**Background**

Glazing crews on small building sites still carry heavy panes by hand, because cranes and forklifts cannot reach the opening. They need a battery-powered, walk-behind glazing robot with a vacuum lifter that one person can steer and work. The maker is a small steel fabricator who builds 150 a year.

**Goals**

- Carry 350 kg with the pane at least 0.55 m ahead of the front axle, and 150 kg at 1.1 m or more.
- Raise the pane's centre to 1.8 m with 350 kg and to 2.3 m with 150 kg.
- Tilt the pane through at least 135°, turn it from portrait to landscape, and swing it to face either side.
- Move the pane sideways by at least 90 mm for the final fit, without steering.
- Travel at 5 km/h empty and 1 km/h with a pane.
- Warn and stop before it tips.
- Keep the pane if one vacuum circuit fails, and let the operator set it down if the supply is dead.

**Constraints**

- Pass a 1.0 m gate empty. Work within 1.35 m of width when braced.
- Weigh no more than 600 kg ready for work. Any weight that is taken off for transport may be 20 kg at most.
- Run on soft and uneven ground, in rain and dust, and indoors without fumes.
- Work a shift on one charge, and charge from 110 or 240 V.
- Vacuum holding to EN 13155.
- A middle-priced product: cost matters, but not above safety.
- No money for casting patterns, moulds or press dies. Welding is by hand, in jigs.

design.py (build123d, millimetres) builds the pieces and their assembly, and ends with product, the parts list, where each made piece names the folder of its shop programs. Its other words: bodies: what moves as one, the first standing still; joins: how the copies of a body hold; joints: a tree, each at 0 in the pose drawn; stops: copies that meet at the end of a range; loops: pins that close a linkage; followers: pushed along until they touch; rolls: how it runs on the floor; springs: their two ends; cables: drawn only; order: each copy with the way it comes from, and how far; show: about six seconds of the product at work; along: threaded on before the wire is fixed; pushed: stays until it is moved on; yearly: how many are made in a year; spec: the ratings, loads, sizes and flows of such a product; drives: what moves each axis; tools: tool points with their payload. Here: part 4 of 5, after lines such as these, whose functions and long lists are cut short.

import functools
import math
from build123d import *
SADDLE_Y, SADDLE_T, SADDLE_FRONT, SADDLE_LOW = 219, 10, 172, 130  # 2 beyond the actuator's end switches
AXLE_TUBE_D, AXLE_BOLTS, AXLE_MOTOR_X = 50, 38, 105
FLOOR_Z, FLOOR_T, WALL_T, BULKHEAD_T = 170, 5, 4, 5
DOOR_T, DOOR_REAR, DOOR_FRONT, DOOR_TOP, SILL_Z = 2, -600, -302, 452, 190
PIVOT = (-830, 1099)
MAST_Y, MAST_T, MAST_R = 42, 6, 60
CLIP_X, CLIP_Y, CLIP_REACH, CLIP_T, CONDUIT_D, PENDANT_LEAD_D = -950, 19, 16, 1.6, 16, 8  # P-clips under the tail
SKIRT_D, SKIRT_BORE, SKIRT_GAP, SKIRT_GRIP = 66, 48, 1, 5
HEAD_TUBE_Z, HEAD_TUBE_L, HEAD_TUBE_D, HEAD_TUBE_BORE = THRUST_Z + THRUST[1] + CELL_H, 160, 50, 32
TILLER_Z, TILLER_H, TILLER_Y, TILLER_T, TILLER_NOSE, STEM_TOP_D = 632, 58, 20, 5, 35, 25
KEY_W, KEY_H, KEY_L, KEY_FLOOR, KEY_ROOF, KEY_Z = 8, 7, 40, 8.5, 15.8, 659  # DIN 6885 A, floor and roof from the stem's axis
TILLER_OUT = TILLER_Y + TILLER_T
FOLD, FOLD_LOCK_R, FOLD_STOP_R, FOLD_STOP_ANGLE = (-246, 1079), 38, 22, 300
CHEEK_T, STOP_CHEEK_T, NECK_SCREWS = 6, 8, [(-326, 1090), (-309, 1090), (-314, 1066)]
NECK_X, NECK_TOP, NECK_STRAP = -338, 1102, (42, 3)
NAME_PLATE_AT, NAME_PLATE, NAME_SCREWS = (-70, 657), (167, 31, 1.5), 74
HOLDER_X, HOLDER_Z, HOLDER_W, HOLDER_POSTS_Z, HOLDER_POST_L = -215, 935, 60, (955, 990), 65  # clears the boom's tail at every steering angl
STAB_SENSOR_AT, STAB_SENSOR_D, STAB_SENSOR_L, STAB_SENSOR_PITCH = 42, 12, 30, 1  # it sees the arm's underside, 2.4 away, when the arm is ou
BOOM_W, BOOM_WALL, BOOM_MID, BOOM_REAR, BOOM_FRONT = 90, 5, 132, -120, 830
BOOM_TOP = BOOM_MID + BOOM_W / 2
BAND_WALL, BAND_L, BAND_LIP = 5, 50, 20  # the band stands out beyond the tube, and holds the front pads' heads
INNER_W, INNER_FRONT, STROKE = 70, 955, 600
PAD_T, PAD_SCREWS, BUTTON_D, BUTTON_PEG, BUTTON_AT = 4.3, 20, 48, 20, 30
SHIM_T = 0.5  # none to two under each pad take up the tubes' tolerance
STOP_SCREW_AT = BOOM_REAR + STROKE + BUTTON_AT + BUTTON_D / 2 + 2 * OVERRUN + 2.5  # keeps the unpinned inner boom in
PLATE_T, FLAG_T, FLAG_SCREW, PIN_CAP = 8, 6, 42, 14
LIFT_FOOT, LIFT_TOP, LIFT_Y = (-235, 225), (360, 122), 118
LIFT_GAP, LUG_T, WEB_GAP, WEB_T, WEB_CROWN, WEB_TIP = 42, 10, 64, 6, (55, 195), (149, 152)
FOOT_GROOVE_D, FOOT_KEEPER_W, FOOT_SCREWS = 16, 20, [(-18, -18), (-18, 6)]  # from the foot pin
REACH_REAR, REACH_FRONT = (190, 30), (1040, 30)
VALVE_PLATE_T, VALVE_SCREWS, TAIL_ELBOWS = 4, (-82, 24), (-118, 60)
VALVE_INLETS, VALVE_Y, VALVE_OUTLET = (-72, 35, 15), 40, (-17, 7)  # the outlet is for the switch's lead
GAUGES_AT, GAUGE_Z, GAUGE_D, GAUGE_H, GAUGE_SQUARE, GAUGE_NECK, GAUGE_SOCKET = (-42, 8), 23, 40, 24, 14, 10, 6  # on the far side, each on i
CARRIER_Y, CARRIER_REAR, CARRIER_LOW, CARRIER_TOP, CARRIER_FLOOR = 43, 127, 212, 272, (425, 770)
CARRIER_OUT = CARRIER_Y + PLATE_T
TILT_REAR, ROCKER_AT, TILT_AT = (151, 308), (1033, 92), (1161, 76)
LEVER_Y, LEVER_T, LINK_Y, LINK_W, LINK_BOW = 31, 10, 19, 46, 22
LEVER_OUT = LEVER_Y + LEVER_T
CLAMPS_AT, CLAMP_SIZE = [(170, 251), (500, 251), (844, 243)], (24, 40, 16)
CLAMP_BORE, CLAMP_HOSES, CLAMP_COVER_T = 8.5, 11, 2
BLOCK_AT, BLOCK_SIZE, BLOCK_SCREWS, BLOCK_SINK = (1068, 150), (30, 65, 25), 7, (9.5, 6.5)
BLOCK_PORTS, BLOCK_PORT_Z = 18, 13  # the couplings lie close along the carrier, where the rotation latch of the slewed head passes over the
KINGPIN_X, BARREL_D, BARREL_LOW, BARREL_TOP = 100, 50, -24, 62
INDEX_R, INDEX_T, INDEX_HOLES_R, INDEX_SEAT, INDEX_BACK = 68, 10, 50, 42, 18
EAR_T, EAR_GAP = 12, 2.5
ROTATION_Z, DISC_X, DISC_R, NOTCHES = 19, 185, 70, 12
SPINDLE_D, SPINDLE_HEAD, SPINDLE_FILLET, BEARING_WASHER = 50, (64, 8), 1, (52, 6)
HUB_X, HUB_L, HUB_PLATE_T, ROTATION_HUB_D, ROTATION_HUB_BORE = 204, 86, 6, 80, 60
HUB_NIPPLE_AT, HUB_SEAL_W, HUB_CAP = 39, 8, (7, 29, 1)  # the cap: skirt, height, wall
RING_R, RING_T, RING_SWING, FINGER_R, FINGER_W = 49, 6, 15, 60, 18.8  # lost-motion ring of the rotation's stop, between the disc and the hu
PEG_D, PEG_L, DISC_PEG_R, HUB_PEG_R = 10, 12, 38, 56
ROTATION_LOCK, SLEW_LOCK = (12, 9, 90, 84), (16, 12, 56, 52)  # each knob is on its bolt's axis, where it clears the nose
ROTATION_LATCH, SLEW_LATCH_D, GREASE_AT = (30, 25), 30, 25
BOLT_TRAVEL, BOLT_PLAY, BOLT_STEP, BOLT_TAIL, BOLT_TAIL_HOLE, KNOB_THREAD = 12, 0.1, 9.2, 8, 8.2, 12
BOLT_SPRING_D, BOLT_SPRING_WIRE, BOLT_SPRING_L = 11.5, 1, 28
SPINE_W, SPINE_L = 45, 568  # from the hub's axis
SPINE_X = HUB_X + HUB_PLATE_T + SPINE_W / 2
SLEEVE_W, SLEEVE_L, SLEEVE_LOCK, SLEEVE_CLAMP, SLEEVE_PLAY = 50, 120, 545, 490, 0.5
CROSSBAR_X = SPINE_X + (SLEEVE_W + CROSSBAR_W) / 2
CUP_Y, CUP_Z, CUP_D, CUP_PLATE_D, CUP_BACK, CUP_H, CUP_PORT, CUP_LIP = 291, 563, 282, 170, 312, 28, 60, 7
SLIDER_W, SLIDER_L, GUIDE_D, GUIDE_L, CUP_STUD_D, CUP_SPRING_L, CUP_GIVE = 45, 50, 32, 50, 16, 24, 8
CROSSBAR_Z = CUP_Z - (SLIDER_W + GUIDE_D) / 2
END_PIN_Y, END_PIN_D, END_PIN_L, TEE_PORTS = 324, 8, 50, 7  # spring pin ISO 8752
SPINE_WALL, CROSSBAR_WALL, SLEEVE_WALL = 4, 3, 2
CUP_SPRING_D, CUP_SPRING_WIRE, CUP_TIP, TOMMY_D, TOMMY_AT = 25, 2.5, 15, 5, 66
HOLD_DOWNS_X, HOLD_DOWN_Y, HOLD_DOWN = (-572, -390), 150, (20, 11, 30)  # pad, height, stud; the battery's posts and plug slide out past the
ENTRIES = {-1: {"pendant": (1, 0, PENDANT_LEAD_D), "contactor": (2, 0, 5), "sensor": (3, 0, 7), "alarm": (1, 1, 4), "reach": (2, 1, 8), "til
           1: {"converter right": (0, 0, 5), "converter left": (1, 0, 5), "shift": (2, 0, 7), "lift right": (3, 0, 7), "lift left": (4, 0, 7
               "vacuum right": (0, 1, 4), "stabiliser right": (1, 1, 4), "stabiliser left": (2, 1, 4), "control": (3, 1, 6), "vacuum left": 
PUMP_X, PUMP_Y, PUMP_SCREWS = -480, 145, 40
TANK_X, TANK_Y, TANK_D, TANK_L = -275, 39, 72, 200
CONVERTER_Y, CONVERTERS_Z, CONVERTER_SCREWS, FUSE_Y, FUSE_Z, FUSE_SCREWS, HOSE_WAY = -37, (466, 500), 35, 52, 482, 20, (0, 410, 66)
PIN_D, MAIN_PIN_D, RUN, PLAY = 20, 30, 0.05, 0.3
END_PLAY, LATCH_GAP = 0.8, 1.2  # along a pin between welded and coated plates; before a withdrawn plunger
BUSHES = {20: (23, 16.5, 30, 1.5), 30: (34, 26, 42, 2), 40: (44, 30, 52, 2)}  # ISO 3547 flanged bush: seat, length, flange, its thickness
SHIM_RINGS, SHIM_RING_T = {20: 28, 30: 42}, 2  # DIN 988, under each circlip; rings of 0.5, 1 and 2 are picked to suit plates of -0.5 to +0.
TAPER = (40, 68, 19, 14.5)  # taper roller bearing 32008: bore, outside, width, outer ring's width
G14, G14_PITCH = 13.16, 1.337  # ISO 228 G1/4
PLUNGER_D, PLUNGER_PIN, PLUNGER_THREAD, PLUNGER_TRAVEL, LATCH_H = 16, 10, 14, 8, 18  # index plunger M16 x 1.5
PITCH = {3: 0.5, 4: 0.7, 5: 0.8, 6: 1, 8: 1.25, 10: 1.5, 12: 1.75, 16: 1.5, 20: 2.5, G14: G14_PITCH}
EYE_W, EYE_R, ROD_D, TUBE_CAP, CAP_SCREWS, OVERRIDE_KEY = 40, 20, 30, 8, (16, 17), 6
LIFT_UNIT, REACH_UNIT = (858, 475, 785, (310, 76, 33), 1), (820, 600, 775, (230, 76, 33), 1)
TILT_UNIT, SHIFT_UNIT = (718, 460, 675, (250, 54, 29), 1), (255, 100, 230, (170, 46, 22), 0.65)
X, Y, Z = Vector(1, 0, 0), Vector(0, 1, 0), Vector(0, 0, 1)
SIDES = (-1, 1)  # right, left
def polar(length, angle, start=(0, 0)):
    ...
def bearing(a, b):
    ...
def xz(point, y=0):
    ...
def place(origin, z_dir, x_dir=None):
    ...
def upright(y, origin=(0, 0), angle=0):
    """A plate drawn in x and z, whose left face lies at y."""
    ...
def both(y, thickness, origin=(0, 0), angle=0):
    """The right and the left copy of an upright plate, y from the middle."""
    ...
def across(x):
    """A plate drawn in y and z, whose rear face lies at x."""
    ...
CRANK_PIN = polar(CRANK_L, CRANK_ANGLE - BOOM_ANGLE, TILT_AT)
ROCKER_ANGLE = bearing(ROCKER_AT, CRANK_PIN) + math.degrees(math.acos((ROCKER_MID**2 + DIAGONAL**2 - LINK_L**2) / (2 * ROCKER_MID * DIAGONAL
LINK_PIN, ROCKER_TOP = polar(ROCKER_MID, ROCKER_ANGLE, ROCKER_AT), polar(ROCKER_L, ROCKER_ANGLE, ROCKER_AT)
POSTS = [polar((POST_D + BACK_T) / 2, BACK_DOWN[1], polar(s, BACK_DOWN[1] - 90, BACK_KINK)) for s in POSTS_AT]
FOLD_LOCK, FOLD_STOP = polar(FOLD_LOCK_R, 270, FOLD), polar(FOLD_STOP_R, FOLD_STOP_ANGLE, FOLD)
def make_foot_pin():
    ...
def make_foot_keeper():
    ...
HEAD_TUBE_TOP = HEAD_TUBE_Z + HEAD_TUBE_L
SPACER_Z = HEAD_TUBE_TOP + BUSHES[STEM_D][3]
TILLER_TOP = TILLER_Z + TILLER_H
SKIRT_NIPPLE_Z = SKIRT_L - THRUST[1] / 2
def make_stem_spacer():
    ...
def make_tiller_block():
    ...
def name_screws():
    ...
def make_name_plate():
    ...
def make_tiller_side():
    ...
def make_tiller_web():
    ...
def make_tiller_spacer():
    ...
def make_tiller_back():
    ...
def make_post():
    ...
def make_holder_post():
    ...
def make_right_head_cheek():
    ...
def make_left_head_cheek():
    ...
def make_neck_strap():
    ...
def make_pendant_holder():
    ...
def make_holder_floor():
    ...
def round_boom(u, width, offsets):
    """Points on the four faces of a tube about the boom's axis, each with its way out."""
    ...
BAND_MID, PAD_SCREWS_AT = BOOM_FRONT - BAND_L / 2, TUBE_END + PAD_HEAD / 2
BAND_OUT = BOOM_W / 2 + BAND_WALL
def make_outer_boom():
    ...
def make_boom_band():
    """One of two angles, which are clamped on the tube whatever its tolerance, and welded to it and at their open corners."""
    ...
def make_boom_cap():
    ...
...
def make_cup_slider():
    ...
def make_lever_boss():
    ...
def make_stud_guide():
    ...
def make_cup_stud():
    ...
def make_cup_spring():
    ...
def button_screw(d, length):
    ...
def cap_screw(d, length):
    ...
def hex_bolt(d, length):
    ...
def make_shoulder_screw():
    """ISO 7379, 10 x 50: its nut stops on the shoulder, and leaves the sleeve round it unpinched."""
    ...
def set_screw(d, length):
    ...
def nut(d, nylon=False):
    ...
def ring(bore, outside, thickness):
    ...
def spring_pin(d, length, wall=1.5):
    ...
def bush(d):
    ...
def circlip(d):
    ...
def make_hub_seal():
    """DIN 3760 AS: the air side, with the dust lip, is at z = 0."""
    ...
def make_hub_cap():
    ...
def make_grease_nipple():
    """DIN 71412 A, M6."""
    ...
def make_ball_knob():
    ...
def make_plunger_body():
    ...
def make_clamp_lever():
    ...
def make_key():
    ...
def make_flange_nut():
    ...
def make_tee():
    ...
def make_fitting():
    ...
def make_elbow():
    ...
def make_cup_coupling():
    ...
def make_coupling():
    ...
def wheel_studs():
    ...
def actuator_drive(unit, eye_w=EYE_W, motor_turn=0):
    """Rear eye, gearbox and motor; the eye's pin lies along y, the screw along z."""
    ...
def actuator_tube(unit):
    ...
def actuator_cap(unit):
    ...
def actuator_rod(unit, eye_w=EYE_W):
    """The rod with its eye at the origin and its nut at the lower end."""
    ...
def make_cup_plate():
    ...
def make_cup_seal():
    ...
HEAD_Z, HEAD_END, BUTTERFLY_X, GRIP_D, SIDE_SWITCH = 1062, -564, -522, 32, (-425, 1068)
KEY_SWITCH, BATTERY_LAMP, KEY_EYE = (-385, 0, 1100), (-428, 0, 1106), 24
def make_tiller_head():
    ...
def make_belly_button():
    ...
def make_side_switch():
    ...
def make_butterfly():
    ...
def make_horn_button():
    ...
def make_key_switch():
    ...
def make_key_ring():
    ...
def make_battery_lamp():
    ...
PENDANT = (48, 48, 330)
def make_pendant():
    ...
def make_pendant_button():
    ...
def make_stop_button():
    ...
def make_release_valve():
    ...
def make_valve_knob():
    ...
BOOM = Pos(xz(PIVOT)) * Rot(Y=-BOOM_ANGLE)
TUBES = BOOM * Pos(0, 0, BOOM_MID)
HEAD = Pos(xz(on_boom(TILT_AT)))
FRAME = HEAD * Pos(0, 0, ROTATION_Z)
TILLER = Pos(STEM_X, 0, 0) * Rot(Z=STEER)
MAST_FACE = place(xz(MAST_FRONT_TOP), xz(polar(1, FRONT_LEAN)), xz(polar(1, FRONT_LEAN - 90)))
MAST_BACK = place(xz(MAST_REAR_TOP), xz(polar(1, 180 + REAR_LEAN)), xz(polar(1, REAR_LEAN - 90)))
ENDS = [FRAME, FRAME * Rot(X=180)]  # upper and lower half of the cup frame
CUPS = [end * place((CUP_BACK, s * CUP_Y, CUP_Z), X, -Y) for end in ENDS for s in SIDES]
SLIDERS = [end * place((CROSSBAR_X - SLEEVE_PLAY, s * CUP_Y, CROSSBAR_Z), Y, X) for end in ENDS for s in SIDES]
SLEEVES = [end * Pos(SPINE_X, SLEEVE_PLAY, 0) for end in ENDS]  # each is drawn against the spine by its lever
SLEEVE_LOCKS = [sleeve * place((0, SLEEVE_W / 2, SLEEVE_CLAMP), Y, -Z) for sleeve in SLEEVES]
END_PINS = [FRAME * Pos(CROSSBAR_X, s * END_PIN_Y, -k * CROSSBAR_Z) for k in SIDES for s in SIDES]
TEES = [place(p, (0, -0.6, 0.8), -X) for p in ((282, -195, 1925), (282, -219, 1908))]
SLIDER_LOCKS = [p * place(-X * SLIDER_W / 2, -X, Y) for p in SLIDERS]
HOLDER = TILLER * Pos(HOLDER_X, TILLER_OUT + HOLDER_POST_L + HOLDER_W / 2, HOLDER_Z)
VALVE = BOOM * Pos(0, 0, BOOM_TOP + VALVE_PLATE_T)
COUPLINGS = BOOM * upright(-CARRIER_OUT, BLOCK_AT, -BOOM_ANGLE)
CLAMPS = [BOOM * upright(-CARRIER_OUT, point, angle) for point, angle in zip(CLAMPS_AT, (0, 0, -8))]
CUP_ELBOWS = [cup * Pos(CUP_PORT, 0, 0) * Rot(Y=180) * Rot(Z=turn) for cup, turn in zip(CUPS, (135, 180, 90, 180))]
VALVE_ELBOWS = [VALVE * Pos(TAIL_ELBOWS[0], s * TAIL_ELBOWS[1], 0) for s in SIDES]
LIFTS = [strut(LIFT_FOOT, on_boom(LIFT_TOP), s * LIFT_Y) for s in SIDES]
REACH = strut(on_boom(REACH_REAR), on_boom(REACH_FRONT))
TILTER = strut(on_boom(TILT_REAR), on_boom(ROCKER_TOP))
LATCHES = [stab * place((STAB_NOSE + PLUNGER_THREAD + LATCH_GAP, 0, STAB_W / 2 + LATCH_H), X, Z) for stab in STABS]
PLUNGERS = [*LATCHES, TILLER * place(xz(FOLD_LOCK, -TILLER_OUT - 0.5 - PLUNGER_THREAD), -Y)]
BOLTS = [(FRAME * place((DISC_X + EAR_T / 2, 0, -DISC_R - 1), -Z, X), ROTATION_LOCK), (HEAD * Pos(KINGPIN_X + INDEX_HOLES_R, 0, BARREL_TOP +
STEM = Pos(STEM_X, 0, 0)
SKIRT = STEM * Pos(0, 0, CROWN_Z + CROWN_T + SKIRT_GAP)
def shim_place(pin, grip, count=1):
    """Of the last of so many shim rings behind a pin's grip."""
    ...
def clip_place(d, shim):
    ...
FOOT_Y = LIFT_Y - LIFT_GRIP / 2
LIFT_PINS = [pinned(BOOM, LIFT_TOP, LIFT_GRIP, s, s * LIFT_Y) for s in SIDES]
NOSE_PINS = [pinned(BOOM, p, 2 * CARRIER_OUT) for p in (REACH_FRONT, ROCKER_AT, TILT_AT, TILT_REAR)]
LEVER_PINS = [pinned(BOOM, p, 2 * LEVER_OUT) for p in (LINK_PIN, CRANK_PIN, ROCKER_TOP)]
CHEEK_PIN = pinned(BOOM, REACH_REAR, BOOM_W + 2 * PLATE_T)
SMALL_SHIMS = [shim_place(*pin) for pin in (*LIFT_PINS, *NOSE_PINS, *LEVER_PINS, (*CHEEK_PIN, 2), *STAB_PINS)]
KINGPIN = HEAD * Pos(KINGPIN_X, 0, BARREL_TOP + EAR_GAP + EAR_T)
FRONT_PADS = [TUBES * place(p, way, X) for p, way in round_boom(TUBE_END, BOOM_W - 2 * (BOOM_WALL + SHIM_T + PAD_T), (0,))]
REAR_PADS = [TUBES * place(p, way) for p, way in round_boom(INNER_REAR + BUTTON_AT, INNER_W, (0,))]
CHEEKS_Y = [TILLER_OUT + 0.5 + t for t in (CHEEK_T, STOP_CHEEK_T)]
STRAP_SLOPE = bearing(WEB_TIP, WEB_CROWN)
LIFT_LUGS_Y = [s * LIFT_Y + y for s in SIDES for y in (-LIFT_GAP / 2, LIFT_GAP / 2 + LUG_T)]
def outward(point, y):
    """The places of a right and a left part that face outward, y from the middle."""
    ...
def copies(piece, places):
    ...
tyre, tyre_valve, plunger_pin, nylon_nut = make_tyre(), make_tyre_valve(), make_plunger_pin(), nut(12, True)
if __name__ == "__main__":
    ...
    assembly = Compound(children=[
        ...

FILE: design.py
        *copies(make_grease_nipple(), [SKIRT * place((SKIRT_D / 2, 0, SKIRT_NIPPLE_Z), X), FRAME * place((HUB_X + HUB_NIPPLE_AT, ROTATION_HUB_D / 2, 0), Y)]),  # Grease nipple
        TILLER * Pos(0, 0, SPACER_Z) * make_stem_spacer(),  # Stem spacer-1
        TILLER * Pos(0, 0, TILLER_Z) * make_tiller_block(),  # Tiller block-1
        TILLER * place((KEY_FLOOR, 0, KEY_Z), X, Z) * make_key(),  # Tiller key-1
        TILLER * place((KEY_FLOOR + KEY_H + 20, 0, KEY_Z), X) * button_screw(8, 20),  # Key screw-1
        TILLER * Pos(0, 0, TILLER_TOP) * ring(21, 37, 3),  # Stem washer-1
        *copies(nut(20, True), [TILLER * Pos(0, 0, TILLER_TOP + 3), FRAME * place(X * (FRONT_BEARING_X + TAPER[2] + BEARING_WASHER[1]), X)]),  # Bearing nut
        *copies(make_tiller_side(), [TILLER * p for p in both(TILLER_Y, TILLER_T)]),  # Tiller side
        *copies(make_name_plate(), [TILLER * p for p in both(TILLER_OUT, NAME_PLATE[2])]),  # Name plate
        *copies(button_screw(4, 6), [TILLER * p for point in name_screws() for p in outward(point, TILLER_OUT + NAME_PLATE[2])]),  # Name screw
        TILLER * place((-183, 0, 860), -X, Z) * make_tiller_web(),  # Tiller web-1
        TILLER * upright(TILLER_Y, FOLD) * make_tiller_spacer(),  # Tiller spacer-1
        TILLER * upright(TILLER_Y - 0.5) * make_tiller_back(),  # Tiller back-1
        *copies(make_post(), [TILLER * upright(TILLER_Y, p) for p in POSTS]),  # Back post
        *copies(button_screw(6, 12), [TILLER * p for point in POSTS for p in outward(point, TILLER_OUT)]),  # Back screw
        TILLER * upright(-TILLER_OUT - 0.5) * make_right_head_cheek(),  # Right head cheek-1
        TILLER * upright(CHEEKS_Y[1]) * make_left_head_cheek(),  # Left head cheek-1
        TILLER * Pos(NECK_X, (CHEEKS_Y[1] - CHEEKS_Y[0]) / 2, NECK_TOP) * make_neck_strap(),  # Neck strap-1
        *copies(button_screw(6, 16), [TILLER * place(xz(p, s * y), Y * s) for s, y in zip(SIDES, CHEEKS_Y) for p in NECK_SCREWS]),  # Neck screw
        TILLER * outward(FOLD, CHEEKS_Y[0])[0] * ring(13, 24, 2.5),  # Fold washer-1
        TILLER * outward(FOLD, CHEEKS_Y[0] + 2.5)[0] * hex_bolt(12, 90),  # Fold bolt-1
        TILLER * outward(FOLD, CHEEKS_Y[1])[1] * nylon_nut,  # Fold nut-1
        *copies(button_screw(8, 12), [TILLER * place(xz(FOLD_STOP, s * y), Y * s) for s, y in zip(SIDES, CHEEKS_Y)]),  # Fold stop
        TILLER * outward(FOLD_LOCK, CHEEKS_Y[0])[0] * nut(16),  # Plunger nut-1
        TILLER * make_tiller_head(),  # Tiller head-1
        TILLER * make_belly_button(),  # Belly button-1
        *copies(make_butterfly(), [TILLER * p for p in both(44.5, 20, (BUTTERFLY_X, HEAD_Z))]),  # Butterfly
        *copies(make_side_switch(), [TILLER * p * Rot(Z=-s * 30) for s, p in zip(SIDES, outward(SIDE_SWITCH, 40))]),  # Side switch
        TILLER * Pos(-462, 0, 1106) * make_horn_button(),  # Horn button-1
        TILLER * Pos(KEY_SWITCH) * make_key_switch(),  # Key switch-1
        TILLER * Pos(KEY_SWITCH) * make_key_ring(),  # Key ring-1
        TILLER * Pos(BATTERY_LAMP) * make_battery_lamp(),  # Battery lamp-1
        *copies(make_holder_post(), [TILLER * outward((HOLDER_X, z), TILLER_OUT)[1] for z in HOLDER_POSTS_Z]),  # Holder post
        HOLDER * make_pendant_holder(),  # Pendant holder-1
        HOLDER * Pos(0, 0, -DOOR_T) * make_holder_floor(),  # Holder floor-1
        *copies(button_screw(6, 12), [HOLDER * place((0, 2 - HOLDER_W / 2, z - HOLDER_Z), Y) for z in HOLDER_POSTS_Z]),  # Holder screw
        HOLDER * make_pendant(),  # Pendant-1
        *copies(make_pendant_button(), [HOLDER * place((-PENDANT[0] / 2, s * 11, 206 + 26 * k), -X) for k in range(5) for s in SIDES]),  # Pendant button
        HOLDER * place((-PENDANT[0] / 2, 0, 164), -X) * make_stop_button(),  # Stop button-1
        # lift and outer boom
        *copies(actuator_drive(LIFT_UNIT), [case for case, _, _ in LIFTS]),  # Lift motor
        *copies(actuator_tube(LIFT_UNIT), [case for case, _, _ in LIFTS]),  # Lift tube
        *copies(actuator_cap(LIFT_UNIT), [case for case, _, _ in LIFTS]),  # Lift cap
        *copies(actuator_rod(LIFT_UNIT), [ram for _, ram, _ in LIFTS]),  # Lift rod
        *copies(make_lift_pin(), [p for p, _ in LIFT_PINS]),  # Lift pin
        *copies(make_foot_pin(), outward(LIFT_FOOT, -FOOT_Y)[::-1]),  # Foot pin
        *copies(make_foot_keeper(), both(FOOT_Y - WALL_T, WALL_T, LIFT_FOOT)),  # Foot keeper
        *copies(button_screw(6, 12), [place(xz(LIFT_FOOT) + xz(p, s * (FOOT_Y - WALL_T)), -Y * s) for s in SIDES for p in FOOT_SCREWS]),  # Foot screw
        TUBES * make_outer_boom(),  # Outer boom-1
        *copies(make_boom_band(), [TUBES * place(X * (BOOM_FRONT - BAND_L), X, Y * s) for s in SIDES]),  # Boom band
        TUBES * place((BOOM_REAR, 0, -BOOM_W / 2), -X, Z) * make_boom_cap(),  # Boom cap-1
        *copies(make_boom_cheek(), [BOOM * p for p in both(BOOM_W / 2, PLATE_T)]),  # Boom cheek
        *copies(make_lift_web(), [BOOM * across(LIFT_TOP[0] + u) for u in (-WEB_GAP / 2 - WEB_T, WEB_GAP / 2)]),  # Lift web
        *copies(make_lift_lug(), [BOOM * upright(y, LIFT_TOP) for y in LIFT_LUGS_Y]),  # Lift lug
        *copies(make_lift_strap(), [BOOM * Pos(LIFT_TOP[0], 0, 0) * Rot(Z=90 * s) * place(xz(WEB_TIP), xz(polar(1, STRAP_SLOPE - 90)), xz(polar(1, STRAP_SLOPE))) for s in SIDES]),  # Lift strap
        place(xz(PIVOT, -BOOM_W / 2 - PLATE_T), Y) * make_main_pin(),  # Main pin-1
        BOOM * upright(BOOM_W / 2 + PLATE_T + FLAG_T) * make_pin_flag(),  # Pin flag-1
        BOOM * place((0, BOOM_W / 2 + PLATE_T + FLAG_T, FLAG_SCREW), Y) * button_screw(6, 12),  # Flag screw-1
        *copies(bush(MAIN_PIN_D), [*outward(PIVOT, MAST_Y), HEAD * place((KINGPIN_X, 0, BARREL_LOW), -Z), HEAD * Pos(KINGPIN_X, 0, BARREL_TOP), STEM * place(Z * HEAD_TUBE_Z, -Z), STEM * Pos(0, 0, HEAD_TUBE_TOP)]),  # Large bush
        *copies(make_front_shim(), [p * Pos(0, 0, PAD_T) for p in FRONT_PADS]),  # Front shim
        *copies(make_front_pad(), FRONT_PADS),  # Front pad
        *copies(button_screw(6, 10), [TUBES * place(p, way) for p, way in round_boom(PAD_SCREWS_AT, 2 * BAND_OUT, (-PAD_SCREWS, PAD_SCREWS))]),  # Pad screw
        TUBES * place((STOP_SCREW_AT, BOOM_W / 2, 0), Y) * button_screw(5, 8),  # Stop screw-1
        REACH[0] * actuator_drive(REACH_UNIT, EYE_W + BOOM_W - 2 * CARRIER_Y),  # Reach motor-1
        REACH[0] * actuator_tube(REACH_UNIT),  # Reach tube-1
        REACH[0] * actuator_cap(REACH_UNIT),  # Reach cap-1
        REACH[1] * actuator_rod(REACH_UNIT),  # Reach rod-1
        CHEEK_PIN[0] * make_cheek_pin(),  # Cheek pin-1
        *copies(make_eye_spacer(), [BOOM * p for point, y in ((REACH_REAR, BOOM_W / 2), (REACH_FRONT, CARRIER_Y), (TILT_REAR, CARRIER_Y)) for p in outward(point, y - EYE_SPACER_L - END_PLAY / 2)]),  # Eye spacer
        BOOM * Pos(0, 0, BOOM_TOP) * make_valve_plate(),  # Valve plate-1
        VALVE * make_release_valve(),  # Release valve-1
        VALVE * Pos(VALVE_SCREWS[0], 0, 41) * make_valve_knob(),  # Valve knob-1
        *copies(cap_screw(5, 50), [VALVE * Pos(VALVE_SCREWS[0], s * VALVE_SCREWS[1], 41) for s in SIDES]),  # Valve screw
        *copies(make_elbow(), VALVE_ELBOWS),  # Valve elbow
        *copies(make_fitting(), [VALVE * place((30, s * 22, 28), X) for s in SIDES]),  # Valve fitting
        # inner boom and tilt
        TUBES * make_inner_boom(),  # Inner boom-1
        *copies(make_rear_shim(), REAR_PADS),  # Rear shim
        *copies(make_rear_pad(), [p * Pos(0, 0, SHIM_T) for p in REAR_PADS]),  # Rear pad
        *copies(make_packer(), [BOOM * p for p in outward((INNER_FRONT - PACKER[0] - 5, BOOM_MID), INNER_W / 2)]),  # Packer
        BOOM * place(X * INNER_FRONT, X, Z) * make_nose_web(),  # Nose web-1
        BOOM * upright(-CARRIER_Y) * make_right_carrier(),  # Right carrier-1
        BOOM * upright(CARRIER_OUT) * make_left_carrier(),  # Left carrier-1
        BOOM * Pos(CARRIER_FLOOR[0], 0, CARRIER_LOW) * make_carrier_floor(),  # Carrier floor-1
        BOOM * place((CARRIER_REAR + MAST_T, 0, CARRIER_LOW + 8), -X, Z) * make_carrier_end(),  # Carrier end-1
        *copies(make_hose_clamp(), CLAMPS),  # Hose clamp
        *copies(make_clamp_cover(), [p * Pos(0, 0, CLAMP_SIZE[2]) for p in CLAMPS]),  # Clamp cover
        *copies(button_screw(5, 25), [p * Pos(0, 0, CLAMP_SIZE[2] + CLAMP_COVER_T) for p in CLAMPS]),  # Clamp screw
        COUPLINGS * make_coupling_block(),  # Coupling block-1
        *copies(cap_screw(5, 25), [COUPLINGS * Pos(s * BLOCK_SCREWS, 0, BLOCK_SIZE[2] - BLOCK_SINK[1]) for s in SIDES]),  # Block screw
        *copies(make_fitting(), [COUPLINGS * place((-BLOCK_SIZE[0] / 2, s * BLOCK_PORTS, BLOCK_PORT_Z), -X, Y) for s in SIDES]),  # Block fitting
        *copies(make_coupling(), [COUPLINGS * place((BLOCK_SIZE[0] / 2, s * BLOCK_PORTS, BLOCK_PORT_Z), X) for s in SIDES]),  # Quick coupling
        TILTER[0] * actuator_drive(TILT_UNIT),  # Tilt motor-1
        TILTER[0] * actuator_tube(TILT_UNIT),  # Tilt tube-1
        TILTER[0] * actuator_cap(TILT_UNIT),  # Tilt cap-1
        TILTER[1] * actuator_rod(TILT_UNIT, 2 * LEVER_Y - 1),  # Tilt rod-1
        *copies(make_nose_pin(), [p for p, _ in NOSE_PINS]),  # Nose pin
        *copies(make_lever_pin(), [p for p, _ in LEVER_PINS]),  # Lever pin
        *copies(make_rocker_plate(), [BOOM * p for p in both(LEVER_Y, LEVER_T, ROCKER_AT, ROCKER_ANGLE)]),  # Rocker plate
        BOOM * Pos(xz(ROCKER_AT)) * Rot(Y=-ROCKER_ANGLE) * Pos(0, 0, 6) * make_rocker_web(),  # Rocker web-1
        *copies(make_wide_hub(), [BOOM * upright(0, p) for p in (ROCKER_AT, TILT_AT)]),  # Wide hub
        *copies(make_link_plate(), [BOOM * p for p in both(LINK_Y, LEVER_T, LINK_PIN, bearing(LINK_PIN, CRANK_PIN))]),  # Link plate
        *copies(make_link_hub(), [BOOM * upright(0, p) for p in (LINK_PIN, CRANK_PIN)]),  # Link hub
        *copies(bush(PIN_D), [BOOM * p for points, y in (((ROCKER_AT, TILT_AT), LEVER_OUT), ((LINK_PIN, CRANK_PIN), LINK_Y + LEVER_T)) for point in points for p in outward(point, y)]),  # Small bush
        *copies(ring(PIN_D + RUN, SHIM_RINGS[PIN_D], SHIM_RING_T), [*SMALL_SHIMS, shim_place(*CHEEK_PIN)]),  # Small shim
        *copies(circlip(PIN_D), [clip_place(PIN_D, shim) for shim in SMALL_SHIMS]),  # Small circlip
        shim_place(KINGPIN, KINGPIN_GRIP) * ring(MAIN_PIN_D + RUN, SHIM_RINGS[MAIN_PIN_D], SHIM_RING_T),  # Large shim-1
        clip_place(MAIN_PIN_D, shim_place(KINGPIN, KINGPIN_GRIP)) * circlip(MAIN_PIN_D),  # Large circlip-1
        # head
        *copies(make_bracket_side(), [HEAD * p for p in both(LEVER_Y, LEVER_T)]),  # Bracket side
        HEAD * place((BRACKET_FRONT, 0, BARREL_LOW), -X, Z) * make_bracket_front(),  # Bracket front-1
        HEAD * Pos(KINGPIN_X, 0, (BARREL_LOW + BARREL_TOP) / 2) * make_kingpin_barrel(),  # Kingpin barrel-1
        HEAD * Pos(KINGPIN_X, 0, BARREL_TOP - INDEX_T) * make_index_plate(),  # Index plate-1
        HEAD * Pos(KINGPIN_X, 0, BARREL_LOW - EAR_GAP - EAR_T) * make_lower_ear(),  # Lower ear-1
        HEAD * Pos(KINGPIN_X, 0, BARREL_TOP + EAR_GAP) * make_upper_ear(),  # Upper ear-1
        KINGPIN * make_kingpin(),  # Kingpin-1
        FRAME * across(DISC_X) * make_rotation_disc(),  # Rotation disc-1
        FRAME * across(DISC_X) * make_spindle(),  # Spindle-1
        FRAME * across(FRONT_BEARING_X + TAPER[2]) * make_bearing_washer(),  # Bearing washer-1
        FRAME * across(DISC_X + EAR_T + 0.5) * make_stop_ring(),  # Stop ring-1
        *copies(make_rotation_peg(), [FRAME * across(DISC_X + EAR_T + RING_T - PEG_L) * Pos(DISC_PEG_R, 0), FRAME * across(HUB_X + HUB_PLATE_T - PEG_L) * Pos(0, HUB_PEG_R)]),  # Rotation peg
        BOLTS[0][0] * make_rotation_bolt(),  # Rotation bolt-1
        BOLTS[1][0] * make_slew_latch(),  # Slew latch-1
        BOLTS[1][0] * make_slew_bolt(),  # Slew bolt-1
        *copies(make_bolt_spring(), [p * Pos(0, 0, lock[3] - BOLT_SPRING_L) for p, lock in BOLTS]),  # Bolt spring
        *copies(make_ball_knob(), [p * Pos(0, 0, lock[2]) for p, lock in BOLTS]),  # Ball knob
        *copies(make_plunger_body(), PLUNGERS),  # Plunger body
        *copies(plunger_pin, LATCHES),  # Plunger
        PLUNGERS[2] * plunger_pin,  # Red plunger-1
        # cup frame
        FRAME * across(HUB_X) * make_rotation_hub(),  # Rotation hub-1
        FRAME * across(HUB_X) * make_hub_seal(),  # Hub seal-1
        FRAME * across(HUB_X + HUB_L) * make_hub_cap(),  # Hub cap-1
        FRAME * across(HUB_X) * make_hub_plate(),  # Hub plate-1
        FRAME * across(SPINE_X + SPINE_W / 2) * make_hub_strap(),  # Hub strap-1
        *copies(make_spine(), [end * Pos(SPINE_X, 0, 0) for end in ENDS]),  # Spine
        BOLTS[0][0] * make_rotation_latch(),  # Rotation latch-1
        BOLTS[0][0] * place((LATCH_FOOT - ROTATION_LATCH[0] - 0.5, 0, GREASE_AT), -X) * set_screw(5, 5),  # Grease plug-1
        *copies(make_spine_sleeve(), SLEEVES),  # Spine sleeve
        *copies(make_shoulder_screw(), [sleeve * place((0, -SLEEVE_W / 2, SLEEVE_LOCK), -Y) for sleeve in SLEEVES]),  # Sleeve bolt
        *copies(nut(8, True), [sleeve * place((0, SLEEVE_W / 2, SLEEVE_LOCK), Y) for sleeve in SLEEVES]),  # Sleeve nut
        *copies(make_crossbar(), [end * place((CROSSBAR_X, 0, CROSSBAR_Z), Y, X) for end in ENDS]),  # Crossbar
        *copies(make_cup_slider(), SLIDERS),  # Cup slider
        *copies(make_lever_boss(), [*SLIDER_LOCKS, *SLEEVE_LOCKS]),  # Lever boss
        *copies(make_clamp_lever(), [p * Pos(0, 0, 16 - SLEEVE_WALL - 2 * SLEEVE_PLAY) for p in (*SLIDER_LOCKS, *SLEEVE_LOCKS)]),  # Clamp lever
        *copies(make_stud_guide(), [cup * Pos(0, 0, -CUP_SPRING_L - GUIDE_L) for cup in CUPS]),  # Stud guide
        *copies(make_cup_stud(), [cup * Pos(0, 0, -CUP_SPRING_L - GUIDE_L) for cup in CUPS]),  # Cup stud
        *copies(make_cup_spring(), [cup * Pos(0, 0, -CUP_SPRING_L) for cup in CUPS]),  # Cup spring
        *copies(make_flange_nut(), [cup * place(-Z * (CUP_SPRING_L + GUIDE_L), -Z) for cup in CUPS]),  # Cup nut
        *copies(make_cup_plate(), CUPS),  # Cup plate
        *copies(make_cup_seal(), CUPS),  # Cup seal
        *copies(make_elbow(), CUP_ELBOWS),  # Cup elbow
        *copies(make_cup_coupling(), [p * Pos(0, 0, 15) for p in CUP_ELBOWS]),  # Cup coupling
        *copies(spring_pin(END_PIN_D, END_PIN_L), END_PINS),  # End pin
        *copies(make_tee(), TEES),  # Y piece
    ])


# ======== The product
BODIES, JOINS = {"axle": []}, []
HANDS = ((1, "right", -Y), (2, "left", Y))


def named(*lists):
    """Copies' names from "Tab-1..4" or "Tab-1,3"."""
    names = []
    for piece, _, numbers in (text.rpartition("-") for text in lists):
        for run in numbers.split(","):
            first, _, last = run.partition("..")
            names += [f"{piece}-{n}" for n in range(int(first), int(last or first) + 1)]
    return names


def towards(frame, vector=Z):
    return (frame * Pos(vector)).position - frame.position

def put(body, copies, way=None, travel=60, path=None, **joins):
    """A step of the assembly: the copies come from that way, belong to that body and are joined to those named."""
    names = [copies] if copies[0] == "@" else named(*copies.split(" + "))
    for name, owner in zip(names, body if isinstance(body, tuple) else [body] * len(names)):
        if owner:
            BODIES.setdefault(owner, []).append(name)
    for kind, others in joins.items():
        for mates in (named(text) for text in others.split(" + ")):
            JOINS.extend([a, b, kind] for a, b in (zip(names, mates) if len(mates) == len(names) else ((a, b) for a in names for b in mates)))
    return {"put": names, **({"path": path} if path else {"from": way, "travel": travel} if way else {})}


def group(name, *steps):
    return {"group": name, "steps": list(steps)}


def fit(name, way=None, travel=300, path=None, **more):
    return put(None, "@" + name, way, travel, path) | more


def secure(body, n, way=None, travel=60, path=None):
    """The shim ring and the circlip of a small pin."""
    return [put(body, f"Small {piece}-{n}", way, travel, path) for piece in ("shim", "circlip")]


def made(folder, material, finish, **more):
    return {"folder": folder, "material": material, "finish": finish, **more}


def family(material, finish, *names):
    return {name: made(name.lower().replace(" ", "_"), material, finish) for name in names}


def standard(size, *names, finish=None):
    return {name: {"bought": size, **({"finish": finish} if finish else {})} for name in names}


def bright(size, *names):
    return standard(size, *names, finish=ZINC)


def unit(bought, material, finish, grams, *threads, **more):
    return {"bought": bought, "material": material, "finish": finish, "grams": grams, **({"threads": list(threads)} if threads else {}), **more}


def thread(male, d, start, way, length, pitch=None):
    return {"male": male, "d": d, "pitch": pitch or PITCH[d], "from": Vector(start), "to": Vector(start) + way * length}


def actuator(name, bought, grams, finish="grey plastic"):
    return {f"{name} motor": unit(bought, "aluminium A380", finish, round(0.5 * grams)), f"{name} tube": unit(bought, "aluminium 6063-T6", "aluminium", round(0.3 * grams)),
            f"{name} cap": unit(bought, "PA6-GF30", BLACK, round(grams / 600)), f"{name} rod": unit(bought, "stainless steel 304", "stainless steel", round(0.2 * grams))}


def hinge(name, on, moves, frame, axis=Z, **more):
    return {"name": name, "type": "hinge", "on": on, "moves": moves, "at": frame.position, "axis": towards(frame, axis), **more}


def slide(name, on, moves, frame, low, high, axis=Z, **more):
    return {"name": name, "type": "slide", "on": on, "moves": moves, "at": frame.position, "axis": towards(frame, axis), "range": [low, high], **more}


def ram_travel(unit, length):
    return unit[0] - length, unit[0] + unit[1] - length


def lead(d, finish, *legs):
    """A cable or hose; each leg is a body, its frame, and points in that frame."""
    points = [(body, (frame * Pos(p)).position) for body, frame, *places in legs for p in places]
    spots = [p for _, p in points]
    ways = [(b - a).normalized() for a, b in zip(spots, spots[1:])]
    return {"d": d, "finish": finish, "through": [[body, p, (a + b).normalized()] for (body, p), a, b in zip(points, ways[:1] + ways, ways + ways[-1:])]}


S235, S355, POM, ALLOY, CUTTING = "mild steel S235", "structural steel S355", "acetal (POM)", "alloy steel 42CrMo4", "free-cutting steel 11SMnPb30"
BLUE, RED, ZINC, BLACK = "#1430c8 paint", "#d42028 paint", "zinc steel", "black plastic"
STUB = thread(True, G14, (0, 0, 0), -Z, 7)
AXLE = "differential drive axle with gearbox 25:1, motor 24 V 800 W, spring brake 10 N m, for 900 kg"
WHEEL = "turf wheel 15 x 6.00-6, 6 ply, 145 wide on its steel rim"
HEAD_UNIT = "tiller head 24 V with throttle, belly button, horn, slow-speed and key switches, battery lamp, cord grip and brass inserts"
PENDANT_UNIT = "pendant control, 10 buttons and emergency stop, IP65"
CUP_UNIT = "vacuum suction plate 280, 4.2 kN at 75 kPa, steel insert M12 and G1/4"
PLUNGER_UNIT = "index plunger M16x1.5 short, hardened pin 10, travel 8, with rest position"
VALVE_UNIT = "twin 3/2 hand valve for vacuum, G1/4, with safety catch, gauge ports and a three-pole position switch with a lead"
ISOLATOR_UNIT = "battery isolator switch 24 V 100 A with key"
GAUGE_UNIT = "contact vacuum gauge, dial 40, -1 to 0 bar, shut from -0.7 bar, G1/4 stem with a 14 square at the back, M8 socket"
LINCH_UNIT = "linch pin 6 x 36 with a spring ring of 41, wire 2.5"
TAPER_UNIT = "taper roller bearing 32008, 40 x 68 x 19"
THRUST_UNIT = "one-way thrust ball bearing 30 x 47 x 11 (51106), 19 kN"
ELBOW_UNIT = "elbow G1/4 with a quick coupling, 8 mm tube"
DRIVER = "hand override, built-in driver with soft start and overload cut-off"

PIECES = {
    **family(S235, BLUE, "Floor", "Side plate", "Rear wall", "Bulkhead", "Cross plate", "Shoulder", "Tab", "Deck", "Door", "Hood", "Mast cover", "Stop sector", "Stabiliser stop", "Battery rail", "Hood stay", "Sensor foot", "Sensor arm", "Sensor plate"),
    **family(S355, BLUE, "Saddle", "Left saddle", "Saddle lug", "Shift lug", "Nose plate", "Slide tube", "Foot lug", "Mast right", "Mast left", "Mast front", "Mast rear", "Mast lid", "Tail top", "Tail bottom", "Tail end", "Pivot hub", "Head tube", "Ballast bar", "Upper stabiliser lug", "Lower stabiliser lug"),
    **family(S355, BLUE, "Outer boom", "Boom band", "Boom cap", "Boom cheek", "Lift web", "Lift lug", "Lift strap", "Tiller block", "Tiller side", "Tiller web", "Tiller spacer", "Right head cheek", "Left head cheek", "Neck strap", "Stem spacer"),
    **family(S235, RED, "Right mudguard", "Left mudguard", "Large weight", "Short weight", "Tiller back"),
    **family(S355, RED, "Bumper", "Steering stop", "Stabiliser latch", "Stabiliser arm", "Stabiliser sleeve", "Stabiliser end", "Roller stub", "Fork crown", "Fork leg", "Inner boom", "Packer", "Right carrier", "Left carrier", "Carrier floor", "Carrier end"),
    **family(S355, ZINC, "Rocker plate", "Rocker web", "Wide hub", "Link plate", "Link hub", "Bracket side", "Bracket front", "Kingpin barrel", "Index plate", "Lower ear", "Upper ear", "Rotation disc", "Slew latch", "Stop ring", "Rotation peg"),
    **family(S355, ZINC, "Rotation hub", "Hub plate", "Hub strap", "Spine", "Rotation latch", "Spine sleeve", "Crossbar", "Cup slider", "Lever boss", "Stud guide"),
    **family(S235, ZINC, "Shelf", "Case side", "Case end", "Valve plate", "Axle keeper", "Foot keeper", "Battery buffer", "Bearing washer", "Pin flag", "Pendant holder", "Holder floor", "Clamp cover"),
    **family(ALLOY, "blackened steel", "Lift pin", "Nose pin", "Lever pin", "Cheek pin"),
    **family(ALLOY, ZINC, "Main pin", "Foot pin", "Kingpin", "Stabiliser pin", "Spindle", "Rear axle"),
    "Cup stud": made("cup_stud", ALLOY, ZINC, threads=[thread(True, 12, -Z * 20, Z, 16), thread(True, 12, Z * (GUIDE_L + CUP_SPRING_L + 3), Z, CUP_TIP - 3)]),
    **{name: made(name.lower().replace(" ", "_"), ALLOY, ZINC, threads=[thread(True, BOLT_TAIL, Z * (lock[2] + 3), Z, KNOB_THREAD - 3)]) for name, lock in (("Rotation bolt", ROTATION_LOCK), ("Slew bolt", SLEW_LOCK))},
    **family(ALLOY, RED, "Stem"),
    **family(CUTTING, ZINC, "Eye spacer", "Axle spacer"),
    **family("steel C45", "chrome", "Slide bar"),
    **family("stainless steel 304", "stainless steel", "Front shim", "Rear shim", "Name plate"),
    **family("aluminium 6061-T6", "aluminium", "Manifold", "Coupling block"),
    **family("aluminium 5052-H32", "aluminium", "Lid"),
    **family(POM, "white plastic", "Roller", "Front pad", "Rear pad"),
    **family(POM, BLACK, "Ballast collar", "Hose clamp", "Bearing skirt"),
    **family("foam", "black rubber", "Lid gasket", "Case gasket"),  # closed-cell EPDM, self-adhesive
    **family("spring steel", ZINC, "Cup spring", "Bolt spring"),
    **family("FR4", "green plastic", "Relay board"),
    "Back post": made("post", S235, RED), "Holder post": made("holder_post", S235, BLUE), "Nose web": made("nose_web", S355, RED),
    **bright("ISO7380 M4x6", "Buffer screw", "Step screw", "Name screw"), **bright("ISO7380 M4x8", "Door screw"), **bright("ISO7380 M4x10", "Hinge screw"),
    **bright("ISO7380 M5x8", "Cover screw", "Stop screw", "Clip screw"),
    **bright("ISO7380 M5x10", "Deck screw", "Shelf screw", "Gear screw", "Controller screw", "Charger screw", "Stay screw"),
    **bright("ISO7380 M5x12", "Isolator screw", "Hood screw", "Bulkhead screw", "Sensor screw"),
    **bright("ISO7380 M5x16", "Lid screw", "Bumper screw", "Mudguard screw"), **bright("ISO7380 M5x25", "Clamp screw"),
    **bright("ISO7380 M6x8", "Vent screw"), **bright("ISO7380 M6x10", "Pad screw"),
    **bright("ISO7380 M6x12", "Bracket screw", "Back screw", "Holder screw", "Flag screw", "Foot screw"), **bright("ISO7380 M6x16", "Neck screw"),
    **bright("ISO7380 M8x12", "Fold stop"), **bright("ISO7380 M8x16", "Tank screw"), **bright("ISO7380 M8x20", "Key screw"),
    **standard("ISO7380 M10x20", "Roller screw", finish="blackened steel"), **bright("ISO10642 M6x20", "Bar screw"),
    **bright("ISO4762 M3x8", "Board screw"), **bright("ISO4762 M5x20", "Keeper screw"), **standard("ISO4762 M5x25", "Block screw"), **bright("ISO4762 M5x50", "Valve screw"),
    **standard("ISO4026 M5x5", "Grease plug"),
    **bright("ISO4017 M10x25", "Axle bolt"), **bright("ISO4017 M12x55", "Shift bolt"), **bright("ISO4017 M12x90", "Fold bolt"),
    **bright("ISO7040 M8", "Sleeve nut"), **bright("ISO7040 M12", "Shift nut", "Fold nut"), **bright("ISO7040 M20", "Bearing nut"), **bright("ISO4035 M16x1.5", "Plunger nut"),
    **bright("ISO4035 M6", "Battery nut"), **bright("ISO4035 M12x1", "Sensor nut"), **standard("ORING 42x3.5", "Stem seal"),
    **bright("ISO7089 M12", "Fold washer"), **bright("ISO7089 M20", "Stem washer"),
    **standard("STANDOFF M3x12", "Standoff"), **standard("CLINCH M4", "Hinge nut"), **standard("CLINCH M5", "Lid nut", "Isolator nut"), **standard("CLINCH M6", "Shelf nut"),
    "Roller washer": unit("large washer ISO 7093 M10, 10.5 x 30 x 2.5", S235, ZINC, 12), "Bar washer": unit("countersunk shaft end washer 32 x 4 for an M6 screw", S235, ZINC, 23),
    "Small shim": unit("shim ring DIN 988 20 x 28 x 2", "spring steel", "bright steel", 5), "Large shim": unit("shim ring DIN 988 30 x 42 x 2", "spring steel", "bright steel", 11),
    "Lid spacer": unit("spacer washer 5.3 x 10 x 2", "stainless steel 304", "stainless steel", 1),
    "Battery screw": unit("levelling foot M6 x 30, fixed, base 20, hexagon 12", S235, ZINC, 20, thread(True, 6, Z * HOLD_DOWN[1], Z, HOLD_DOWN[2])),
    "Hub seal": unit("rotary shaft seal DIN 3760 AS 50 x 68 x 8, NBR", "rubber NBR", "black rubber", 22), "Hub cap": unit("pressed steel hub cap for a bore of 68", "steel DC01", ZINC, 85),
    "Grease nipple": unit("grease nipple DIN 71412 A M6", S235, ZINC, 3, thread(True, 6, (0, 0, 0), -Z, 5.5)),
    **{name: unit(f"flanged plain bush {d} x {BUSHES[d][0]} x {BUSHES[d][1]}, flange {BUSHES[d][2]}, PTFE-lined bronze", "phosphor bronze", "bronze", grams) for name, d, grams in (("Small bush", 20, 17), ("Large bush", 30, 50), ("Slide bush", 40, 78))},
    **{name: unit("nylon-insert flange nut M12, DIN 6926", S235, ZINC, 24, thread(False, 12, (0, 0, 0), Z, 14)) for name in ("Wheel nut", "Cup nut")},
    "Elbow washer": unit("body washer 13.5 x 35 x 2", S235, ZINC, 13), "Tiller key": unit("parallel key DIN6885 A 8 x 7 x 40, steel C45", "steel C45", "bright steel", 17),
    "Sleeve bolt": unit("socket head shoulder screw ISO 7379, shoulder 10 x 50, thread M8", ALLOY, "blackened steel", 45, thread(True, 8, -Z * SLEEVE_W, -Z, 13)),
    "End pin": unit("slotted spring pin ISO 8752 8 x 50, heavy duty", "spring steel", "blackened spring steel", 11),
    "Small circlip": unit("shaft circlip DIN 471 20 x 1.2, groove 19 x 1.3", "spring steel", "blackened spring steel", 1.3, flexible=True),
    "Large circlip": unit("shaft circlip DIN 471 30 x 1.5, groove 28.6 x 1.6", "spring steel", "blackened spring steel", 3.3, flexible=True),
    "Bearing cup": unit(TAPER_UNIT, "bearing steel 100Cr6", "ground steel", 90), "Bearing cone": unit(TAPER_UNIT, "bearing steel 100Cr6", "ground steel", 180),
    "Thrust bearing": unit(THRUST_UNIT, "bearing steel 100Cr6", "ground steel", 46), "Thrust race": unit(THRUST_UNIT, "bearing steel 100Cr6", "ground steel", 23),
    "Ball knob": unit("ball knob with brass insert 25 mm, M8, black", "bakelite", BLACK, 16, thread(False, BOLT_TAIL, (0, 0, 0), Z, KNOB_THREAD)),
    **{name: unit(f"steel P-clip with a rubber lining for a lead of {d}, for an M5 screw", S235, ZINC, grams) for name, d, grams in (("Conduit clip", CONDUIT_D, 9), ("Lead clip", PENDANT_LEAD_D, 6))},
    "Linch pin": unit(LINCH_UNIT, S235, ZINC, 12), "Linch ring": unit(LINCH_UNIT, "spring steel", ZINC, 5, flexible=True),
    "Plunger body": unit(PLUNGER_UNIT, S235, ZINC, 28, thread(True, PLUNGER_D, (0, 0, 0), -Z, PLUNGER_THREAD)),
    "Plunger": unit(PLUNGER_UNIT, "stainless steel 420", "stainless steel", 80), "Red plunger": unit(PLUNGER_UNIT, "steel C45", "#d42028 plastic", 34),
    "Clamp lever": unit("clamp lever with stud M8 x 16, 63 long, black", "zinc", "black paint", 75, thread(True, 8, (0, 0, 0), -Z, 16)),
    "Door hinge": unit("aluminium profile hinge 76 x 39", "aluminium 6063-T6", "aluminium", 55),
    "Door foam": unit("self-adhesive EPDM foam pad 45 x 40 x 4, squeezed to 3", "foam", "black rubber", 1), "Wall foam": unit("self-adhesive EPDM foam pad 100 x 50 x 22, ramped, faced with a sliding film", "foam", "black rubber", 14),
    "Bulkhead grommet": unit("rubber grommet for a 66 mm hole in a 5 mm panel", "rubber", "black rubber", 16, flexible=True), "Edge trim": unit("rubber edge trim for a 6 mm panel, 360 long", "rubber", "black rubber", 16, flexible=True),
    **{name: unit(f"split cable entry IP65 for a cut-out of 112 x 36, with grommets for {len(ENTRIES[end])} leads", "TPE", "black rubber", 35, flexible=True) for name, end in (("Rear cable entry", -1), ("Front cable entry", 1))},
    "Cable gland": unit("cable gland M16 x 1.5, nickel-plated brass", "brass C360", "nickel", 24, thread(True, 16, (0, 0, 0), -Z, 8)),
    **{name: unit("push-in pneumatic fitting G1/4, 8 mm tube, straight", "brass C360", "nickel", 20, STUB) for name in ("Manifold fitting", "Tank fitting", "Valve fitting", "Block fitting")},
    **{name: unit("push-in bulkhead elbow G1/4, 8 mm tube at both ends", "brass C360", "nickel", 30, STUB) for name in ("Mast elbow", "Valve elbow")},
    "Cup elbow": unit(ELBOW_UNIT, "brass C360", "nickel", 30, STUB), "Cup coupling": unit(ELBOW_UNIT, "PA6", "#2080d0 plastic", 4),
    "Quick coupling": unit("quick coupling G1/4 with hose plug, 8 mm", "brass C360", "#2080d0 plastic", 70, STUB),
    "Transaxle": unit(AXLE, "aluminium A380", "black paint", 21000, *[thread(False, 10, (i * AXLE_BOLTS, s * SADDLE_Y, j * AXLE_BOLTS), -Y * s, 16) for s in SIDES for i in SIDES for j in SIDES]),
    "Half shaft": unit(AXLE, ALLOY, ZINC, 2300, *[thread(True, 12, (*p, 0), Z, 20) for p in wheel_studs()]),
    "Front rim": unit(WHEEL + ", 4 holes on 100", S235, "silver paint", 2100), "Front tyre": unit(WHEEL + ", 4 holes on 100", "rubber NR", "black rubber", 3200),
    "Rear rim": unit(WHEEL + " with two ball bearings, bore 20", S235, "silver paint", 2600), "Rear tyre": unit(WHEEL + " with two ball bearings, bore 20", "rubber NR", "black rubber", 3200),
    "Front valve": unit(WHEEL + ", 4 holes on 100", "rubber EPDM", "black rubber", 6), "Rear valve": unit(WHEEL + " with two ball bearings, bore 20", "rubber EPDM", "black rubber", 6),
    **actuator("Lift", f"electric linear actuator 24 V 10 A, 12000 N, 12 mm/s free and 8 loaded, stroke 475, load brake, end switches and a third, position output, {DRIVER}, Hall-synchronised in pairs", 9000),
    **actuator("Reach", f"electric linear actuator 24 V 10 A, 12000 N, 12 mm/s free and 8 loaded, stroke 600, load brake, end switches, {DRIVER}", 9000),
    **actuator("Tilt", f"electric linear actuator 24 V 10 A, 15000 N, 10 mm/s free and 6.5 loaded, stroke 460, cross eye, load brake, end switches and a third, {DRIVER} for each direction", 8000),
    **actuator("Shift", f"electric linear actuator 24 V 4 A, 3000 N, 8 mm/s, stroke 100, self-locking, end switches, {DRIVER}", 2200),
    "Cup plate": unit(CUP_UNIT, "aluminium 6061-T6", "aluminium", 1100, thread(False, 12, (0, 0, 0), Z, 16), thread(False, G14, (CUP_PORT, 0, 0), Z, 12)), "Cup seal": unit(CUP_UNIT, "rubber EPDM", "black rubber", 700),
    "Tiller head": unit(HEAD_UNIT, "PA6-GF30", "#34373d plastic", 1900, *[thread(False, 6, xz(p, s * (TILLER_OUT + 0.5)), -Y * s, 13) for s in SIDES for p in NECK_SCREWS]),
    **{name: unit(HEAD_UNIT, "PA6", "#e03a30 plastic", 40) for name in ("Belly button", "Butterfly", "Horn button")}, "Side switch": unit(HEAD_UNIT, "PA6", "#e03a30 plastic", 3), "Key switch": unit(HEAD_UNIT, "brass C360", "nickel", 45),
    "Key ring": unit("split key ring 25, wire 1.5", "spring steel", "nickel", 1, flexible=True), "Battery lamp": unit(HEAD_UNIT, "PC", "green plastic", 0.4),
    "Pendant": unit(PENDANT_UNIT, "PP", BLACK, 750), "Pendant button": unit(PENDANT_UNIT, "PA6", "white plastic", 4), "Stop button": unit(PENDANT_UNIT, "PA6", "#d42028 plastic", 20),
    "Release valve": unit(VALVE_UNIT, "aluminium 6061-T6", "aluminium", 900, *[thread(False, G14, (30, s * 22, 28), -X, 10) for s in SIDES], *[thread(False, G14, (u, VALVE_Y, GAUGE_Z), -Y, 10) for u in GAUGES_AT]), "Valve knob": unit(VALVE_UNIT, "bakelite", BLACK, 25),
    "Isolator": unit(ISOLATOR_UNIT, "PA6-GF30 V0", BLACK, 110), "Isolator key": unit(ISOLATOR_UNIT, "PA6", "#d42028 plastic", 12),
    "Charger": unit("battery charger, class II, fused inlet 110 to 240 V, 24 V 13 A out", "PC V0", "#20a8d8 plastic", 1900),
    "Battery": unit("sealed lead-acid AGM battery 12 V 80 Ah with terminal covers, pull strap and keyed 120 A plug", "ABS", "dark grey plastic", 23500),
    "Traction controller": unit("traction motor controller 24 V 90 A with brake output, ramped stop, two speed-limit inputs and a forward inhibit", "PC V0", BLACK, 400),
    "Contactor": unit("main contactor 24 V coil, 100 A, with a drop-out delay of 1 s", "PBT-GF30 V0", BLACK, 350),
    "Converter": unit("DC-DC converter 24 V to 12 V 5 A, potted, IP67", "aluminium A380", "aluminium", 140, *[thread(False, 5, (s * CONVERTER_SCREWS, 0, 0), Z, 11) for s in SIDES]),
    "Main fuse": unit("fuse block 32 V with minus bar and separate fuses 100 A, 50 A, 20 A and 15 A, sealed cover, IP66", "PBT-GF30 V0", BLACK, 110, *[thread(False, 5, (s * FUSE_SCREWS, 0, 0), Z, 11) for s in SIDES]),
    "Tipping sensor": unit("load moment limiter 24 V with a two-axis inclinometer, inputs for a load cell, a position signal and four switches, seven outputs and buzzer, IP67", "aluminium A380", "aluminium", 180, *[thread(False, 5, (s * 18, 0, 0), Z, 11) for s in SIDES]),
    "Stabiliser sensor": unit("inductive proximity switch M12 x 1 x 30, flush, range 4, 24 V PNP, with a lead, IP67", "brass C360", "nickel", 20, thread(True, STAB_SENSOR_D, (0, 0, 0), -Z, STAB_SENSOR_L - 8, STAB_SENSOR_PITCH)),
    "Load cell": unit("ring load cell 10 kN, 32 x 60 x 18, full bridge, temperature-compensated, IP67", "stainless steel 304", "stainless steel", 250),
    "Vacuum alarm": unit("warning lamp with buzzer 24 V and its own back-up cell, sounds when its input is dead, M16 x 1.5", "PC", "#d42028 plastic", 24, thread(True, 16, (0, 0, 0), -Z, 8)),
    "Y piece": unit("push-in Y connector, 8 mm tube", "PBT-GF30", BLACK, 9),
    "Vacuum pump": unit("diaphragm vacuum pump 12 V 4 A, 28 l/min, -0.85 bar, on rubber mounts", "aluminium A380", "black paint", 1400, *[thread(False, 5, (s * PUMP_SCREWS, 0, 0), Z, 11) for s in SIDES]),
    "Vacuum tank": unit("vacuum reservoir 0.6 l, G1/4 and M8", "aluminium 6061-T6", "aluminium", 330, thread(False, 8, (0, 0, 0), Z, 14), thread(False, G14, Z * TANK_L, -Z, 10)),
    "Vacuum filter": unit("vacuum line filter G1/4 to 8 mm tube, with bowl and element", "PA6", "white plastic", 40, STUB),
    "Vacuum switch": unit("adjustable vacuum switch G1/4, 24 V, two set points", "brass C360", "brass", 90, STUB),
    "Check valve": unit("elbow check valve G1/4, 8 mm tube", "brass C360", "nickel", 30, STUB),
    "Vacuum gauge": unit(GAUGE_UNIT, S235, "black paint", 70, STUB), "Gauge dial": unit(GAUGE_UNIT, "aluminium 5052-H32", "white paint", 2),
}

ALONG, ABOVE = towards(BOOM, X), towards(BOOM)
AHEAD, BESIDE = towards(TILLER, X), towards(TILLER, Y)
TILLER_HANDS = ((1, -BESIDE), (2, BESIDE))
FACES = (-Y, Y, ABOVE, -ABOVE)
C, B, I, F = "chassis", "boom", "inner boom", "cup frame"

# All welds are MAG fillet welds; each weldment is coated whole. Seats and pin holes are bored after the welding of their own group, while their axis is still open;
# the foot lugs and the rotation latch, which lie shut in, are drilled before it, and welded on a mandrel.
# Screws, studs and plungers without a nylon nut go in with medium threadlocker; the G1/4 fittings are sold with sealant on their threads.
# Cables and hoses are laid before the covers go on, and the Y pieces hang in their hoses; the order leaves the laying out
ORDER = [
    group("mast",
          put(C, "Mast left-1"),
          put(C, "Mast rear-1", -Y, weld="Mast left-1"),
          put(C, "Mast front-1", -Y, weld="Mast left-1"),
          put(C, "Mast lid-1", -Y, weld="Mast left-1"),
          put(C, "Mast right-1", -Y, weld="Mast rear-1 + Mast front-1"),
          put(C, "Tail top-1", -X, 320, weld="Mast left-1 + Mast right-1"),
          put(C, "Tail bottom-1", -X, 320, weld="Mast left-1 + Mast right-1"),
          put(C, "Tail end-1", -X, weld="Mast left-1 + Mast right-1"),
          put(C, "Pivot hub-1", -Y, 120, weld="Mast left-1 + Mast right-1"),
          put(C, "Head tube-1", -Z, 200, weld="Tail top-1 + Tail bottom-1"),
          put(C, "Stop sector-1", -Z, weld="Head tube-1"),
          put(C, "Ballast bar-1,2", -Y, 400, weld="Mast left-1 + Mast right-1")),
    group("frame weldment",
          put(C, "Floor-1"),
          fit("mast", Z),
          put(C, "Rear wall-1,2", Z, 60, weld="Floor-1"),
          put(C, "Bulkhead-1", Z, 400, weld="Floor-1 + Mast left-1 + Mast right-1"),
          put(C, "Cross plate-1", Z, weld="Floor-1"),
          put(C, "Battery rail-1..4", Z, weld="Floor-1"),
          *[put(C, f"Foot lug-{n}", Z, 400, weld="Floor-1 + Bulkhead-1 + Cross plate-1") for n in (2, 1, 3, 4)],
          put(C, "Shift lug-1", X, weld="Cross plate-1"),
          *[step for n, _, out in HANDS for step in (
              put(C, f"Nose plate-{n}", out, 100, weld="Floor-1 + Bulkhead-1 + Cross plate-1"),
              put(C, f"Lower stabiliser lug-{n}", out, 100, weld=f"Nose plate-{n}"),
              put(C, f"Stabiliser stop-{n}", out, 100, weld=f"Lower stabiliser lug-{n}"),
              put(C, f"Upper stabiliser lug-{n}", out, 100, weld=f"Nose plate-{n} + Stabiliser stop-{n}"))],
          put(C, "Slide tube-1,2", -Y, 400, weld="Nose plate-1 + Nose plate-2"),
          put(C, "Hood stay-1", Z, weld="Nose plate-1 + Nose plate-2"),
          *[step for n, _, out in HANDS for step in (
              put(C, f"Side plate-{n}", out, 100, weld=f"Floor-1 + Rear wall-{n} + Bulkhead-1"),
              put(C, f"Shoulder-{n}", X + Z, 100, weld=f"Side plate-{n} + Nose plate-{n}"),
              put(C, f"Tab-{2 * n - 1},{2 * n}", -out, 40, weld=f"Side plate-{n}"),
              put(C, f"Tab-{2 * n + 3},{2 * n + 4}", Z, 40, weld=f"Side plate-{n}"))]),
    fit("frame weldment"),
    *[step for n, _, out in HANDS for step in (
        put(C, f"Slide bush-{n},{n + 2}", out, press="Slide tube-1,2"),
        put(C, f"Large bush-{n}", out, press="Pivot hub-1"),
        put(C, f"Step screw-{2 * n - 1},{2 * n}", out, 20))],
    put(C, "Cable gland-1,2", towards(MAST_FACE)),
    put(C, "Cable gland-3,4", towards(MAST_BACK), 30),
    put(C, "Edge trim-1", towards(MAST_FACE), 20),
    put(C, "Bulkhead grommet-1", X, 20),
    put(C, "Cable gland-7", Y, 30),
    put(C, "Conduit clip-1 + Lead clip-1", -Z, 20),
    put(C, "Clip screw-1,2", -Z, 30),
    # side shift and front axle
    group("right saddle", put("axle", "Saddle-1"), put("axle", "Saddle lug-1", Y, weld="Saddle-1")),
    put("axle", "Slide bar-1,2", -Y, 500),
    fit("right saddle", -Y, 120),
    put("axle", "Left saddle-1", Y, 120),
    put((C, C, C, "axle"), "Shift motor-1 + Shift tube-1 + Shift cap-1 + Shift rod-1", X, 400),
    put((C, "axle"), "Shift bolt-1,2", -Z),
    put((C, "axle"), "Shift nut-1,2", Z, 25),
    put(("axle", "right wheel", "left wheel"), "Transaxle-1 + Half shaft-1,2", -Z, 300),
    *[step for n, hand, out in HANDS for step in (
        put("axle", f"Bar washer-{n},{n + 2}", out),
        put("axle", f"Bar screw-{n},{n + 2}", out),
        put("axle", f"Axle bolt-{4 * n - 3}..{4 * n}", out, 30),
        put(f"{hand} wheel", f"Front rim-{n} + Front tyre-{n} + Front valve-{n}", out, 200),
        put(f"{hand} wheel", f"Wheel nut-{4 * n - 3}..{4 * n}", out, 80))],
    put("axle", "Bumper-1", X),
    put("axle", "Bumper screw-1..4", X),
    # steering
    group("fork",
          put("fork", "Fork crown-1"),
          put("fork", "Fork leg-1,2", -Z, weld="Fork crown-1"),
          put("fork", "Stem-1", Z, weld="Fork crown-1"),
          put("fork", "Steering stop-1", Z, weld="Fork crown-1"),
          put("fork", "Stem seal-1", Z, 330),
          put(("fork", C), "Thrust bearing-1 + Thrust race-1", Z, 330)),
    group("load cell", put(C, "Bearing skirt-1"), put(C, "Load cell-1", Z, 20, press="Bearing skirt-1"), put(C, "Grease nipple-1", X, 20)),
    group("fork with its cell", fit("fork"), fit("load cell", Z, 330)),
    put(C, "Large bush-5", -Z, press="Head tube-1"),
    put(C, "Large bush-6", Z, press="Head tube-1"),
    fit("fork with its cell", -Z, 400),
    put("fork", "Stem spacer-1", Z, 160),
    put("fork", "Tiller key-1", AHEAD, 20, press="Stem-1"),
    group("tiller arm",
          put("fork", "Tiller block-1"),
          put("fork", "Tiller side-2", BESIDE, weld="Tiller block-1"),
          put("fork", "Tiller web-1", -BESIDE, weld="Tiller side-2"),
          put("fork", "Tiller spacer-1", -BESIDE, weld="Tiller side-2"),
          put("fork", "Holder post-1,2", BESIDE, weld="Tiller side-2"),
          put("fork", "Tiller side-1", -BESIDE, weld="Tiller block-1 + Tiller web-1")),
    fit("tiller arm", path=[Z * 100, -AHEAD * 400]),
    put("fork", "Stem washer-1", Z),
    put("fork", "Bearing nut-1", Z),
    put("fork", "Key screw-1", AHEAD, 30),
    *[step for n, out in TILLER_HANDS for step in (
        put("fork", f"Name plate-{n}", out, 20),
        put("fork", f"Name screw-{n},{n + 2}", out, 20))],
    group("tiller back", put("fork", "Tiller back-1"), put("fork", "Back post-1,2", AHEAD, weld="Tiller back-1")),
    fit("tiller back", -AHEAD, 150),
    *[put("fork", f"Back screw-{n},{n + 2}", out) for n, out in TILLER_HANDS],
